Hand-over note: bump trap for rotary evaporators

I visited a group of teaching and synthesis labs. When a solution foams or bumps, it shoots up the vapour duct and fouls the condenser, and the sample is lost. They want a 100 mL bump trap, the catch vessel that sits between flask and duct.

What it must do
- Give at least 100 mL of free room, and hold at least 25 mL of caught liquid apart from the flask while turning with its axis 30 to 60° from vertical.
- Leave no straight path from flask to duct.
- Be nowhere tighter for vapour than an 8 mm bore.
- Let the user see a catch, pour it out clean and rinse from both ends.

What it fits
- Duct: male standard taper 24/40 (24.0 mm at the large end, 1:10, 40 mm long).
- Flasks: female standard taper 19/22 (18.8 mm at the mouth, 1:10, 22 mm long).
- Their own joint clips, sizes 24 and 19, must hold on both joints.

Limits and duty
- At most 165 mm long, 75 mm across and 130 g.
- It hangs from the duct and carries the flask: up to 500 g with contents, centred 50 mm beyond the trap's lower end.
- Full vacuum inside, up to 280 rpm, baths to 180 °C.
- Water, ethanol, acetone and dichloromethane; autoclaving at 121 °C.

Business
About 2,000 a year. Mid-priced: labs replace breakages from the running budget, but they won't forgive a leaking joint.

We are a general labware maker. We have lathes, burners, ovens, grinding, drilling, sawing and printing in house, and a small metal shop. Outside we can buy tube, rod and sheet in the usual labware materials, moulded and machined plastics, seals, valves and clips.

**Design reasoning**

**What the brief comes down to**

The flask sets the bending load. It weighs 5 N and sits 50 mm beyond the lower end. With the axis tilted only part of that acts sideways, but I take all of it. The load reverses with every turn. Vacuum puts 0.1 MPa on the trap's outside. The two joints take 22 mm and about 50 mm of the 165 mm length, so roughly 90 mm remains for everything between them.

**Stopping the slug and keeping it**

1. *A closed tube stands in the middle of the bulb, with ports in its side.* Vapour rises through the tube, leaves sideways, slows down in the bulb and goes on to the duct. A slug hits the closed crown and is thrown against the bulb's wall. It then pools round the tube, which acts as a dam.
   - A plain open bulb loses: the flask looks straight up into the duct, and the floor opening drains any catch.
   - A hooked tube blocks the path too, but its mouth lies off the axis. It is out of balance, and it dips to the low side once a turn.
   - Drain holes at the tube's foot would return the catch to the flask, which the brief rules out.

2. *The tube ends at the bulb's middle.* Its top is 33 mm above the bulb's lowest level, and the bulb is 62 mm high. The ports face the widest part of the wall, and a splash must climb the whole upper half to reach the neck. A taller tube would hold more but bring the ports nearer the neck. I take the lower tube, because at rest it meets the 25 mL.

3. *Four ports of 5.5 mm sit right under the crown.* Together they equal the 11 mm bore: 4 × π/4 × 5.5² = 95 mm². Their lower edges are 25 mm above the bulb's lowest level, which keeps about 37 mL upright.
   - Two ports of the same total area would be 7.8 mm each. Their edges would sit 2.3 mm lower and cost about 6 mL.
   - Six would be 4.5 mm each and leave webs of only 1.1 mm at the bore. Four leave just under 3 mm.

4. *The catch pours out through the duct joint.* With the trap laid level, the joint's throat is 10 mm below the axis and the ports' outer edges only 8 mm. The pool therefore leaves by the throat first.

**One material, one body**

5. *Everything but the joint sleeves is borosilicate glass 3.3.* It is clear, takes the solvents, the bath and the autoclave, and can be ground to a vacuum-tight taper. Polypropylene melts before 180 °C, and steel hides the catch.

6. *The trap is fused into one piece.* A removable inner tube would be easier to clean, but it adds a joint that can leak or seize. With one glass throughout, the seals cool without cracking.

**A bulb that bears the air and stays light**

7. *The bulb is a slightly flattened sphere, 68 mm across and 62 mm high.* Inside it is 64 × 56 mm: π/6 × 64² × 56 = 120 mL. The tube and the neck opening take about 7 mL, which leaves 113 mL.

8. *The wall is 2 mm at the equator and 3 mm at the poles.* Vacuum gives about 0.1 × 33 / (2 × 2) = 0.8 MPa of compression at the equator, which glass bears easily. A wall of 3 mm all round would add about 7.4 cm³, or 16 g. That takes the trap past 130 g. The thicker ends go where the neck and tube are joined.

**Hanging a flask on a glass stem**

9. *The tube runs on through the floor as the stem, 16 mm outside and 11 mm inside.* Its section modulus is π/32 × (16⁴ − 11⁴)/16 = 312 mm³. The weakest place is where the straight stem meets its root blend, 31.5 mm above the trap's lower end. The flask gives 5 × 81.5 / 312 = 1.3 MPa there. With the notch effect I estimate 2.4 MPa, against about 7 MPa that this glass bears for good. A 14 mm tube of the same bore would nearly double the stress.

10. *The root is blended R3 outside and R2.5 inside.* The tube carries a collar that sits in a tapered opening in the floor, with a seam about 24 mm across. This puts the seam outside both blends. The seam to the lower joint lies 5.5 mm below the root blend.

**Two joints that fit other people's glass**

11. *The upper joint is a 24/40 socket.* Its wall is 3.2 mm under the bead and 4 mm at the narrow end. A 37 mm bead stands 3.5 mm proud for the clip.

12. *The lower joint is a 19/22 cone at the full 22 mm length.* Its bore is 13 mm and narrows to 11 mm at the top. The step down to the stem is 1.4 mm, and the size 19 clip catches there. About 8 mm of straight stem above the step gives the clip room.

13. *A thin PTFE sleeve goes into each joint.* Bare ground glass can seize after a hot run, and a user who then levers it may snap the stem. Each trap is packed with two loose sleeves: the 19/22 slips over the trap's cone, the 24/40 over the duct's. Like the clips, they are not drawn in the model. I take a wall of 0.05 mm, which holds each joint 2 × 0.05 / 0.1 = 1 mm short of its bare seat. A thicker sleeve would ask more of the clips' reach.

**Making 2,000 a year**

Batches on glass lathes suit this number; a blowing mould would hardly pay.

- Bulb: blown from 56 × 2.5 mm tube and necked, with the floor opened by a taper reamer. It needs gradual walls and round blends.
- Vapour tube: 16 × 2.5 mm tube, closed at one end, with the collar pushed up. It is annealed before the ports are core-drilled wet.
- Socket: 32 × 2.8 mm tube, tooled on a mandrel and beaded. The bulb's neck has the same section, so the seal joins equal walls.
- Cone: 18 × 2.5 mm tube, tooled to the taper and necked to the stem.
- Both joints carry 0.3 mm a side for grinding, because fusing would distort a finished taper.
- Bought in: glass tube and the joint sleeves. Clips are the customer's.

**Order of assembly**

1. Fuse the socket blank to the bulb's neck.
2. Separately, fuse the cone blank to the stem.
3. Hold the socket in the headstock and the cone in the tailstock. Run the tube up through the floor until the collar seats, then seal from outside. True both joints while the glass is soft.
4. Anneal the whole trap at about 565 °C. This must follow the last seal.
5. Grind the socket, then grind the cone while running on the socket. Gauge both.
6. Check strain, run-out and tightness; wash and pack with the sleeves.

**Check against the brief**

- Free room 100 mL: met, 113 mL.
- Catch of 25 mL at 30 to 60°: estimated at 29 mL at worst, at rest. Turning isn't in that figure; to be tested by filling and at up to 280 rpm. If too much is thrown into the ports, the tube must be taller.
- No straight path: met; the crown is closed, and even the steepest line out through a port ends on the bulb's wall.
- Passage of an 8 mm bore: met. The tightest places are the 11 mm bore and the four ports taken together, both 95 mm²; an 8 mm bore has 50 mm².
- See, pour and rinse: met; clear glass, open at both ends.
- Length 165 mm: met, 148 mm. Width 75 mm: met, 68 mm.
- Mass 130 g: met, 116 g (52 cm³ × 2.23).
- Tapers 24/40 and 19/22: met as sized; each is gauged.
- Clips: to be tested with the customer's own. The 1.4 mm step at the cone is the doubtful one; if the clip slips there, the cone needs a higher shoulder.
- Flask of 500 g: strength met, 1.3 MPa nominal at the stem and about 2.4 MPa with the notch, against 7 MPa. Without vacuum the hold at both joints rests on the clips, which are to be tested.
- Full vacuum: low stress in the bulb's wall; seals, blends and the sleeved joints to be tested.
- 280 rpm: the shape is balanced about its axis; run-out to be tested.
- 180 °C, autoclave and solvents: met by the glass, usable to about 500 °C, and by the sleeves' PTFE, to 260 °C; both resist these solvents.
- 2,000 a year: not shown; that is about 8 per working day, and the lathe, grinding and oven time per trap must be worked out. Price: not costed; it needs those times too.

**Weak spots**

- The trap keeps only about a quarter of its free room when tilted. A bigger bump runs back to the flask.
- A sideways wrench is dangerous. A push of 100 N at the cone's tip gives 100 × 31.5 / 312 = 10 MPa nominal at the stem, and about double with the notch. Sound glass bears that only briefly, so a stuck joint must be twisted, never levered. The PTFE sleeves are there to keep the joints from sticking. They don't lower this stress, so the hazard stays open: the trap needs a printed warning, not in the model yet, and the labs must be asked whether that is enough. Before release both joints must pass tests with the sleeves for freeing after a hot run, tightness under full vacuum and the clips' reach.
- It does not stand up by itself and needs a rack.

design.py (build123d, millimetres) builds the pieces and their assembly, and ends with product, the parts list, where each made piece names the folder of its shop programs. Its other words: bodies: what moves as one, the first standing still; joins: how the copies of a body hold; order: each copy with the way it comes from, and how far; stands: false if it is held, hung or bolted down; mounted: what a wall, door or bench holds; part_of: the larger machine; carries: the load of its use; yearly: how many are made in a year; spec: the ratings, loads, sizes and flows of such a product.

FILE: design.py
from math import pi, radians, sin

from build123d import *


TAPER = 1 / 10  # of both ground joints, on the diameter

# Cone for the flask: standard taper 19/22, ASTM E676
CONE_D = 18.8
CONE_L = 22  # the standard's full length
CONE_BORE = 13
TIP_R = 0.6  # fire-polished
NECKING_Z = (CONE_L - 2, CONE_L + 1)  # between these heights the bore narrows to the stem's
NECKING_R = 3
SHOULDER_H = 0.8
SHOULDER_R = 1
SHANK_L = 4  # from the ground length up to the seam, which is kept clear of the stem's root

# Bulb, 100 mL nominal; as blown, its wall is thinnest at the equator
BULB_D = 68
BULB_H = 62
EQUATOR_WALL = 2
POLE_WALL = 3
NECK_L = 2.5  # above the bulb
NECK_D = 32
NECK_WALL = 2.8  # that of the socket's tube
NECK_BLEND_R = 3

# Ring seal: a collar on the vapour tube centres in a tapered opening in the bulb's floor
SEAL_D = 25  # at the bulb's lowest level
SEAL_DRAFT = 10
SEAL_R = 2.5  # inside the bulb
ROOT_R = 3  # outside

# Vapour tube: one heavy tube through the floor, whose outer end is the stem
TUBE_D = 16
BORE = 11
STEM_L = 11  # from the cone's ground length to the bulb
TUBE_TOP = 33  # above the bulb's lowest level
CROWN_R = 4
CROWN_WALL = 2  # the closed top turns a slug of liquid aside
PORTS = 4  # core-drilled; small and right under the crown, so that the bulb keeps 37 mL upright and 29 tilted
PORT_D = BORE / 2  # together as open as the bore
PORT_DROP = 5  # their centres under the top
PORT_DEPTH = 5  # through one wall

# Socket for the vapour duct: standard taper 24/40, ASTM E676
SOCKET_D = 24
SOCKET_L = 40
SOCKET_TOP_D = 30
SOCKET_FOOT_D = 28
LEAD_IN = 1.2
LIP_R = 4
BEAD_D = 37
BEAD_R = 2.3
BEAD_BLEND_R = 1
COLLAR_H = 5
COLLAR_STEP = 2.3
COLLAR_R = 3
RUN_OUT = 2  # from the socket's foot up to the ground length
THROAT_L = 1  # the taper runs on into a rounded throat
FLARE_Z = 3.5  # where the throat has opened to the neck's bore

CONE_TIP_D = CONE_D - TAPER * CONE_L
SOCKET_END_D = SOCKET_D - TAPER * SOCKET_L
NECK_BORE = NECK_D - 2 * NECK_WALL
BULB_L = BULB_H + NECK_L
EQUATOR_Z = BULB_H / 2
OUTSIDE = (BULB_D / 2, BULB_H / 2)
INSIDE = (BULB_D / 2 - EQUATOR_WALL, BULB_H / 2 - POLE_WALL)
STUB_L = STEM_L - SHANK_L
PORT_Z = TUBE_TOP - PORT_DROP
SOCKET_FOOT_Z = COLLAR_H + COLLAR_STEP
GROUND_Z = SOCKET_FOOT_Z + RUN_OUT
MOUTH_Z = GROUND_Z + SOCKET_L
RIM_Z = MOUTH_Z + LEAD_IN

# Heights above the cone's tip
STEM_SEAM = CONE_L + SHANK_L
BULB_Z = CONE_L + STEM_L
NECK_SEAM = BULB_Z + BULB_L
LENGTH = NECK_SEAM + RIM_Z

UPRIGHT = (Align.CENTER, Align.MIN)


def corners(wall, low, high):
    """The corners of a wall's section between two heights."""
    return wall.vertices().filter_by_position(Axis.Y, low + 0.01, high - 0.01)


def corner(wall, point):
    """The corner of a wall's section at a point."""
    return wall.vertices().sort_by_distance(point)[0]


def make_bulb():
    with BuildPart() as bulb:
        with BuildSketch(Plane.XZ) as wall:
            # Flattened sphere and neck
            with Locations((0, EQUATOR_Z)):
                Ellipse(*OUTSIDE)
                Rectangle(NECK_D, BULB_L - EQUATOR_Z, align=UPRIGHT)
                Ellipse(*INSIDE, mode=Mode.SUBTRACT)
                Rectangle(NECK_BORE, BULB_L, align=UPRIGHT, mode=Mode.SUBTRACT)
            # Opening for the ring seal
            Trapezoid(SEAL_D, EQUATOR_Z, 90 - SEAL_DRAFT, align=UPRIGHT, mode=Mode.SUBTRACT)
            split(bisect_by=Plane.YZ)
            fillet(corners(wall, EQUATOR_Z, BULB_L), NECK_BLEND_R)
        revolve(axis=Axis.Z)
    return bulb.part


def make_vapour_tube(ported=True):
    """Has the bulb's origin. ported: false as it leaves the lathe."""
    ceiling = TUBE_TOP - CROWN_WALL
    with BuildPart() as tube:
        with BuildSketch(Plane.XZ) as wall:
            # Collar, flush with both faces of the bulb's floor
            with Locations((0, EQUATOR_Z)):
                Ellipse(*OUTSIDE)
                Ellipse(*INSIDE, mode=Mode.SUBTRACT)
            Trapezoid(SEAL_D, EQUATOR_Z, 90 - SEAL_DRAFT, align=UPRIGHT, mode=Mode.INTERSECT)
            # Stem and closed tube
            with Locations((0, -STUB_L)):
                Rectangle(TUBE_D, STUB_L + TUBE_TOP, align=UPRIGHT)
                Rectangle(BORE, STUB_L + ceiling, align=UPRIGHT, mode=Mode.SUBTRACT)
            split(bisect_by=Plane.YZ)
            fillet(corner(wall, (TUBE_D / 2, 0)), ROOT_R)
            fillet(corner(wall, (TUBE_D / 2, POLE_WALL)), SEAL_R)
            fillet(corner(wall, (TUBE_D / 2, TUBE_TOP)), CROWN_R)
            fillet(corner(wall, (BORE / 2, ceiling)), CROWN_R - CROWN_WALL)
        revolve(axis=Axis.Z)
        # Ports
        if ported:
            with Locations((0, 0, PORT_Z)), PolarLocations(TUBE_D / 2, PORTS), Locations(Rot(Y=90)):
                Hole(PORT_D / 2, PORT_DEPTH)
    return tube.part


def make_cone(stock=0):
    """stock: glass left on the taper for grinding."""
    under_shank = (TUBE_D / 2, CONE_L + SHOULDER_H)
    necking = [(BORE / 2, NECKING_Z[1]), (CONE_BORE / 2, NECKING_Z[0])]
    with BuildPart() as cone:
        with BuildSketch(Plane.XZ) as wall:
            Polygon((CONE_BORE / 2, 0), (CONE_TIP_D / 2 + stock, 0), (CONE_D / 2 + stock, CONE_L), under_shank,
                    (TUBE_D / 2, STEM_SEAM), (BORE / 2, STEM_SEAM), *necking, align=None)
            fillet(wall.vertices().group_by(Axis.Y)[0], TIP_R)
            fillet(corner(wall, under_shank), SHOULDER_R)
            fillet([corner(wall, point) for point in necking], NECKING_R)
        revolve(axis=Axis.Z)
    return cone.part


def make_socket(stock=0):
    """stock: glass left in the taper for grinding."""
    bead_x, bead_z = BEAD_D / 2 - BEAD_R, RIM_Z - BEAD_R
    under_bead = (SOCKET_TOP_D / 2, bead_z - BEAD_R)
    lip = (SOCKET_D / 2 + LEAD_IN, RIM_Z)
    throat = ((SOCKET_END_D - TAPER * THROAT_L) / 2 - stock, GROUND_Z - THROAT_L)
    with BuildPart() as socket:
        with BuildSketch(Plane.XZ) as wall:
            with BuildLine():
                # Collar and outside, bead, then lead-in, taper and throat
                Polyline((NECK_BORE / 2, 0), (NECK_D / 2, 0), (NECK_D / 2, COLLAR_H),
                         (SOCKET_FOOT_D / 2, SOCKET_FOOT_Z), under_bead, (bead_x, bead_z - BEAD_R))
                CenterArc((bead_x, bead_z), BEAD_R, -90, 180)
                Polyline((bead_x, RIM_Z), lip, (SOCKET_D / 2 - stock, MOUTH_Z), throat,
                         (NECK_BORE / 2, FLARE_Z), (NECK_BORE / 2, 0))
            make_face()
            fillet(corners(wall, 0, GROUND_Z), COLLAR_R)
            fillet(corner(wall, under_bead), BEAD_BLEND_R)
            fillet(corner(wall, lip), LIP_R)
        revolve(axis=Axis.Z)
    return socket.part


if __name__ == "__main__":
    assembly = Compound(children=[
        Location((0, 0, BULB_Z)) * make_bulb(),  # Bulb-1
        Location((0, 0, BULB_Z)) * make_vapour_tube(),  # Vapour tube-1
        Location((0, 0, 0)) * make_cone(),  # Cone-1
        Location((0, 0, NECK_SEAM)) * make_socket(),  # Socket-1
    ])

GLASS = "borosilicate glass 3.3"
COPIES = ["Bulb-1", "Vapour tube-1", "Cone-1", "Socket-1"]
GRAMS = 116
VACUUM_BAR = 1
FLASK_N = 5  # a 500 mL flask, half full of a heavy solvent
FLASK_REACH = 50  # from the cone's tip to the flask's middle
HAND_N = 100
WEIGHT_N = GRAMS / 100
CATCH_N = 0.4  # the bulb filled to the ports with water
FRICTION = 0.4  # of dry ground glass
WEDGE = ["friction of the ground taper"]
STUCK = WEDGE + ["suction of the run, which has drawn the taper in"]
SPREAD = ["the clip's arms"]
USUAL = "estimated from usual values"
CLIP_ON = [[0, 0], [10, 15], [15, 0], [18, -5], [20, 0]]
CLIP_OFF = [[20, 0], [18, 15], [15, 3], [10, -3], [0, 0]]

# Where the hand holds the trap or presses a clip onto it
AT_SOCKET = {"grip": "Socket-1", "at": [SOCKET_TOP_D / 2, 0, LENGTH - 3 * BEAD_R]}
AT_BEAD = {"grip": "Socket-1", "at": [SOCKET_TOP_D / 2, 0, LENGTH - 2 * BEAD_R], "hold": "Bulb-1"}
AT_STEM = {"grip": "Vapour tube-1", "at": [TUBE_D / 2, 0, CONE_L + STEM_L / 2]}
AT_SHOULDER = {"grip": "Cone-1", "at": [TUBE_D / 2, 0, CONE_L + SHOULDER_H], "hold": "Bulb-1"}

# Torque in N mm on the hand at the socket, against the tilt in degrees
POUR_ARM = AT_SOCKET["at"][2] - (BULB_Z + BULB_H * 2 / 3)  # to the centre of mass
POUR = [[tilt, round((WEIGHT_N + CATCH_N) * POUR_ARM * sin(radians(tilt)))] for tilt in range(0, 151, 30)]


def seating(length, newtons):
    """A ground joint slides in freely and wedges over its last tenths."""
    return [[0, 0], [length - 2, 0.5], [length - 0.3, newtons / 4], [length, newtons]]


def release(d, length):
    """The pull that frees a vented joint, which full vacuum has wedged."""
    wedged = VACUUM_BAR / 10 * pi / 4 * d ** 2
    return seating(length, round(wedged * (FRICTION - TAPER / 2) / (FRICTION + TAPER / 2)))[::-1]


def act(name, mate, place, by, curve, source="worked"):
    return {"act": name, "mate": mate, "from": curve[0][0], "to": curve[-1][0], **place, "by": by, "curve": curve, "source": source}


product = {
    "name": "Rotary evaporator bump trap, 100 mL",
    "yearly": 2000,
    "pieces": {
        "Bulb": {"folder": "bulb", "material": GLASS, "finish": "clear"},
        "Vapour tube": {"folder": "vapour_tube", "material": GLASS, "finish": "clear"},
        "Cone": {"folder": "cone", "material": GLASS, "finish": "frosted glass", "inside": "clear"},
        "Socket": {"folder": "socket", "material": GLASS, "finish": "clear", "inside": "frosted glass"},
    },
    "bodies": {"trap": COPIES},
    # Flame seals on the glass lathe, all from outside; the fused trap is annealed, and then its tapers are ground
    "joins": [["Socket-1", "Bulb-1", "weld"], ["Cone-1", "Vapour tube-1", "weld"], ["Vapour tube-1", "Bulb-1", "weld"]],
    "order": [
        {"put": ["Bulb-1"]},
        {"put": ["Socket-1"], "from": [0, 0, 1], "travel": 20},
        # The tube is chucked by its closed end, and the cone rides on its tooling mandrel
        {"group": "stem", "steps": [{"put": ["Vapour tube-1"]}, {"put": ["Cone-1"], "from": [0, 0, -1], "travel": 20}]},
        # Ring seal: the socket in the headstock, the cone in the tailstock
        {"put": ["@stem"], "from": [0, 0, -1], "travel": TUBE_TOP + 10},
    ],
    "stands": False,
    "mounted": ["Socket-1"],
    "part_of": "rotary evaporator",
    "carries": [{"on": ["Cone-1"], "newtons": FLASK_N}],
    "spec": {
        "size": [BULB_D, BULB_D, LENGTH],
        "grams": GRAMS,
        "mates": [["Socket-1", "NS 24/40 socket"], ["Cone-1", "NS 19/22 cone"]],
        "wetted": COPIES,
        "meets": ["water", "ethanol", "acetone", "dichloromethane", "autoclave"],
        "range_c": [-20, 180],
        "bar": VACUUM_BAR,  # here, in loads and in flows it acts from outside: full vacuum, and no pressure within
        "rpm": 280,  # of the evaporator's drive
        "loads": [
            {"in": "Bulb-1", "bar": VACUUM_BAR},
            {"on": "Cone-1", "newtons": FLASK_N, "way": [1, 0, 0], "at": [0, 0, -FLASK_REACH]},
            {"on": "Cone-1", "newtons": HAND_N, "way": [1, 0, 0], "at": [0, 0, 0]},
        ],
        "flows": [{"of": "solvent vapour", "bar": VACUUM_BAR, "in": [0, 0, 1], "out": [0, 0, LENGTH - 2], "bore": 8}],
        "acts": [
            act("lift", "bench", AT_SOCKET, ["weight"], [[0, 0], [1, WEIGHT_N], [100, WEIGHT_N]]),
            act("ground joint on, socket onto the duct", "NS 24/40 cone", AT_SOCKET, WEDGE, seating(SOCKET_L, 15), USUAL),
            act("joint clip on, under the bead", "joint clip 24", AT_BEAD, SPREAD, CLIP_ON, USUAL),
            act("ground joint on, cone into the flask", "NS 19/22 socket", AT_STEM, WEDGE, seating(CONE_L, 10), USUAL),
            act("joint clip on, over the shoulder", "joint clip 19", AT_SHOULDER, SPREAD, CLIP_ON, USUAL),
            act("joint clip off, from the shoulder", "joint clip 19", AT_SHOULDER, SPREAD, CLIP_OFF, USUAL),
            act("ground joint off, cone out of the flask", "NS 19/22 socket", AT_STEM, STUCK, release(CONE_D, CONE_L)),
            act("joint clip off, from the bead", "joint clip 24", AT_BEAD, SPREAD, CLIP_OFF, USUAL),
            act("ground joint off, socket from the duct", "NS 24/40 cone", AT_SOCKET, STUCK, release(SOCKET_D, SOCKET_L)),
            act("tip over to pour out the catch", "beaker", AT_SOCKET, ["weight", "liquid"], POUR),
        ],
    },
}
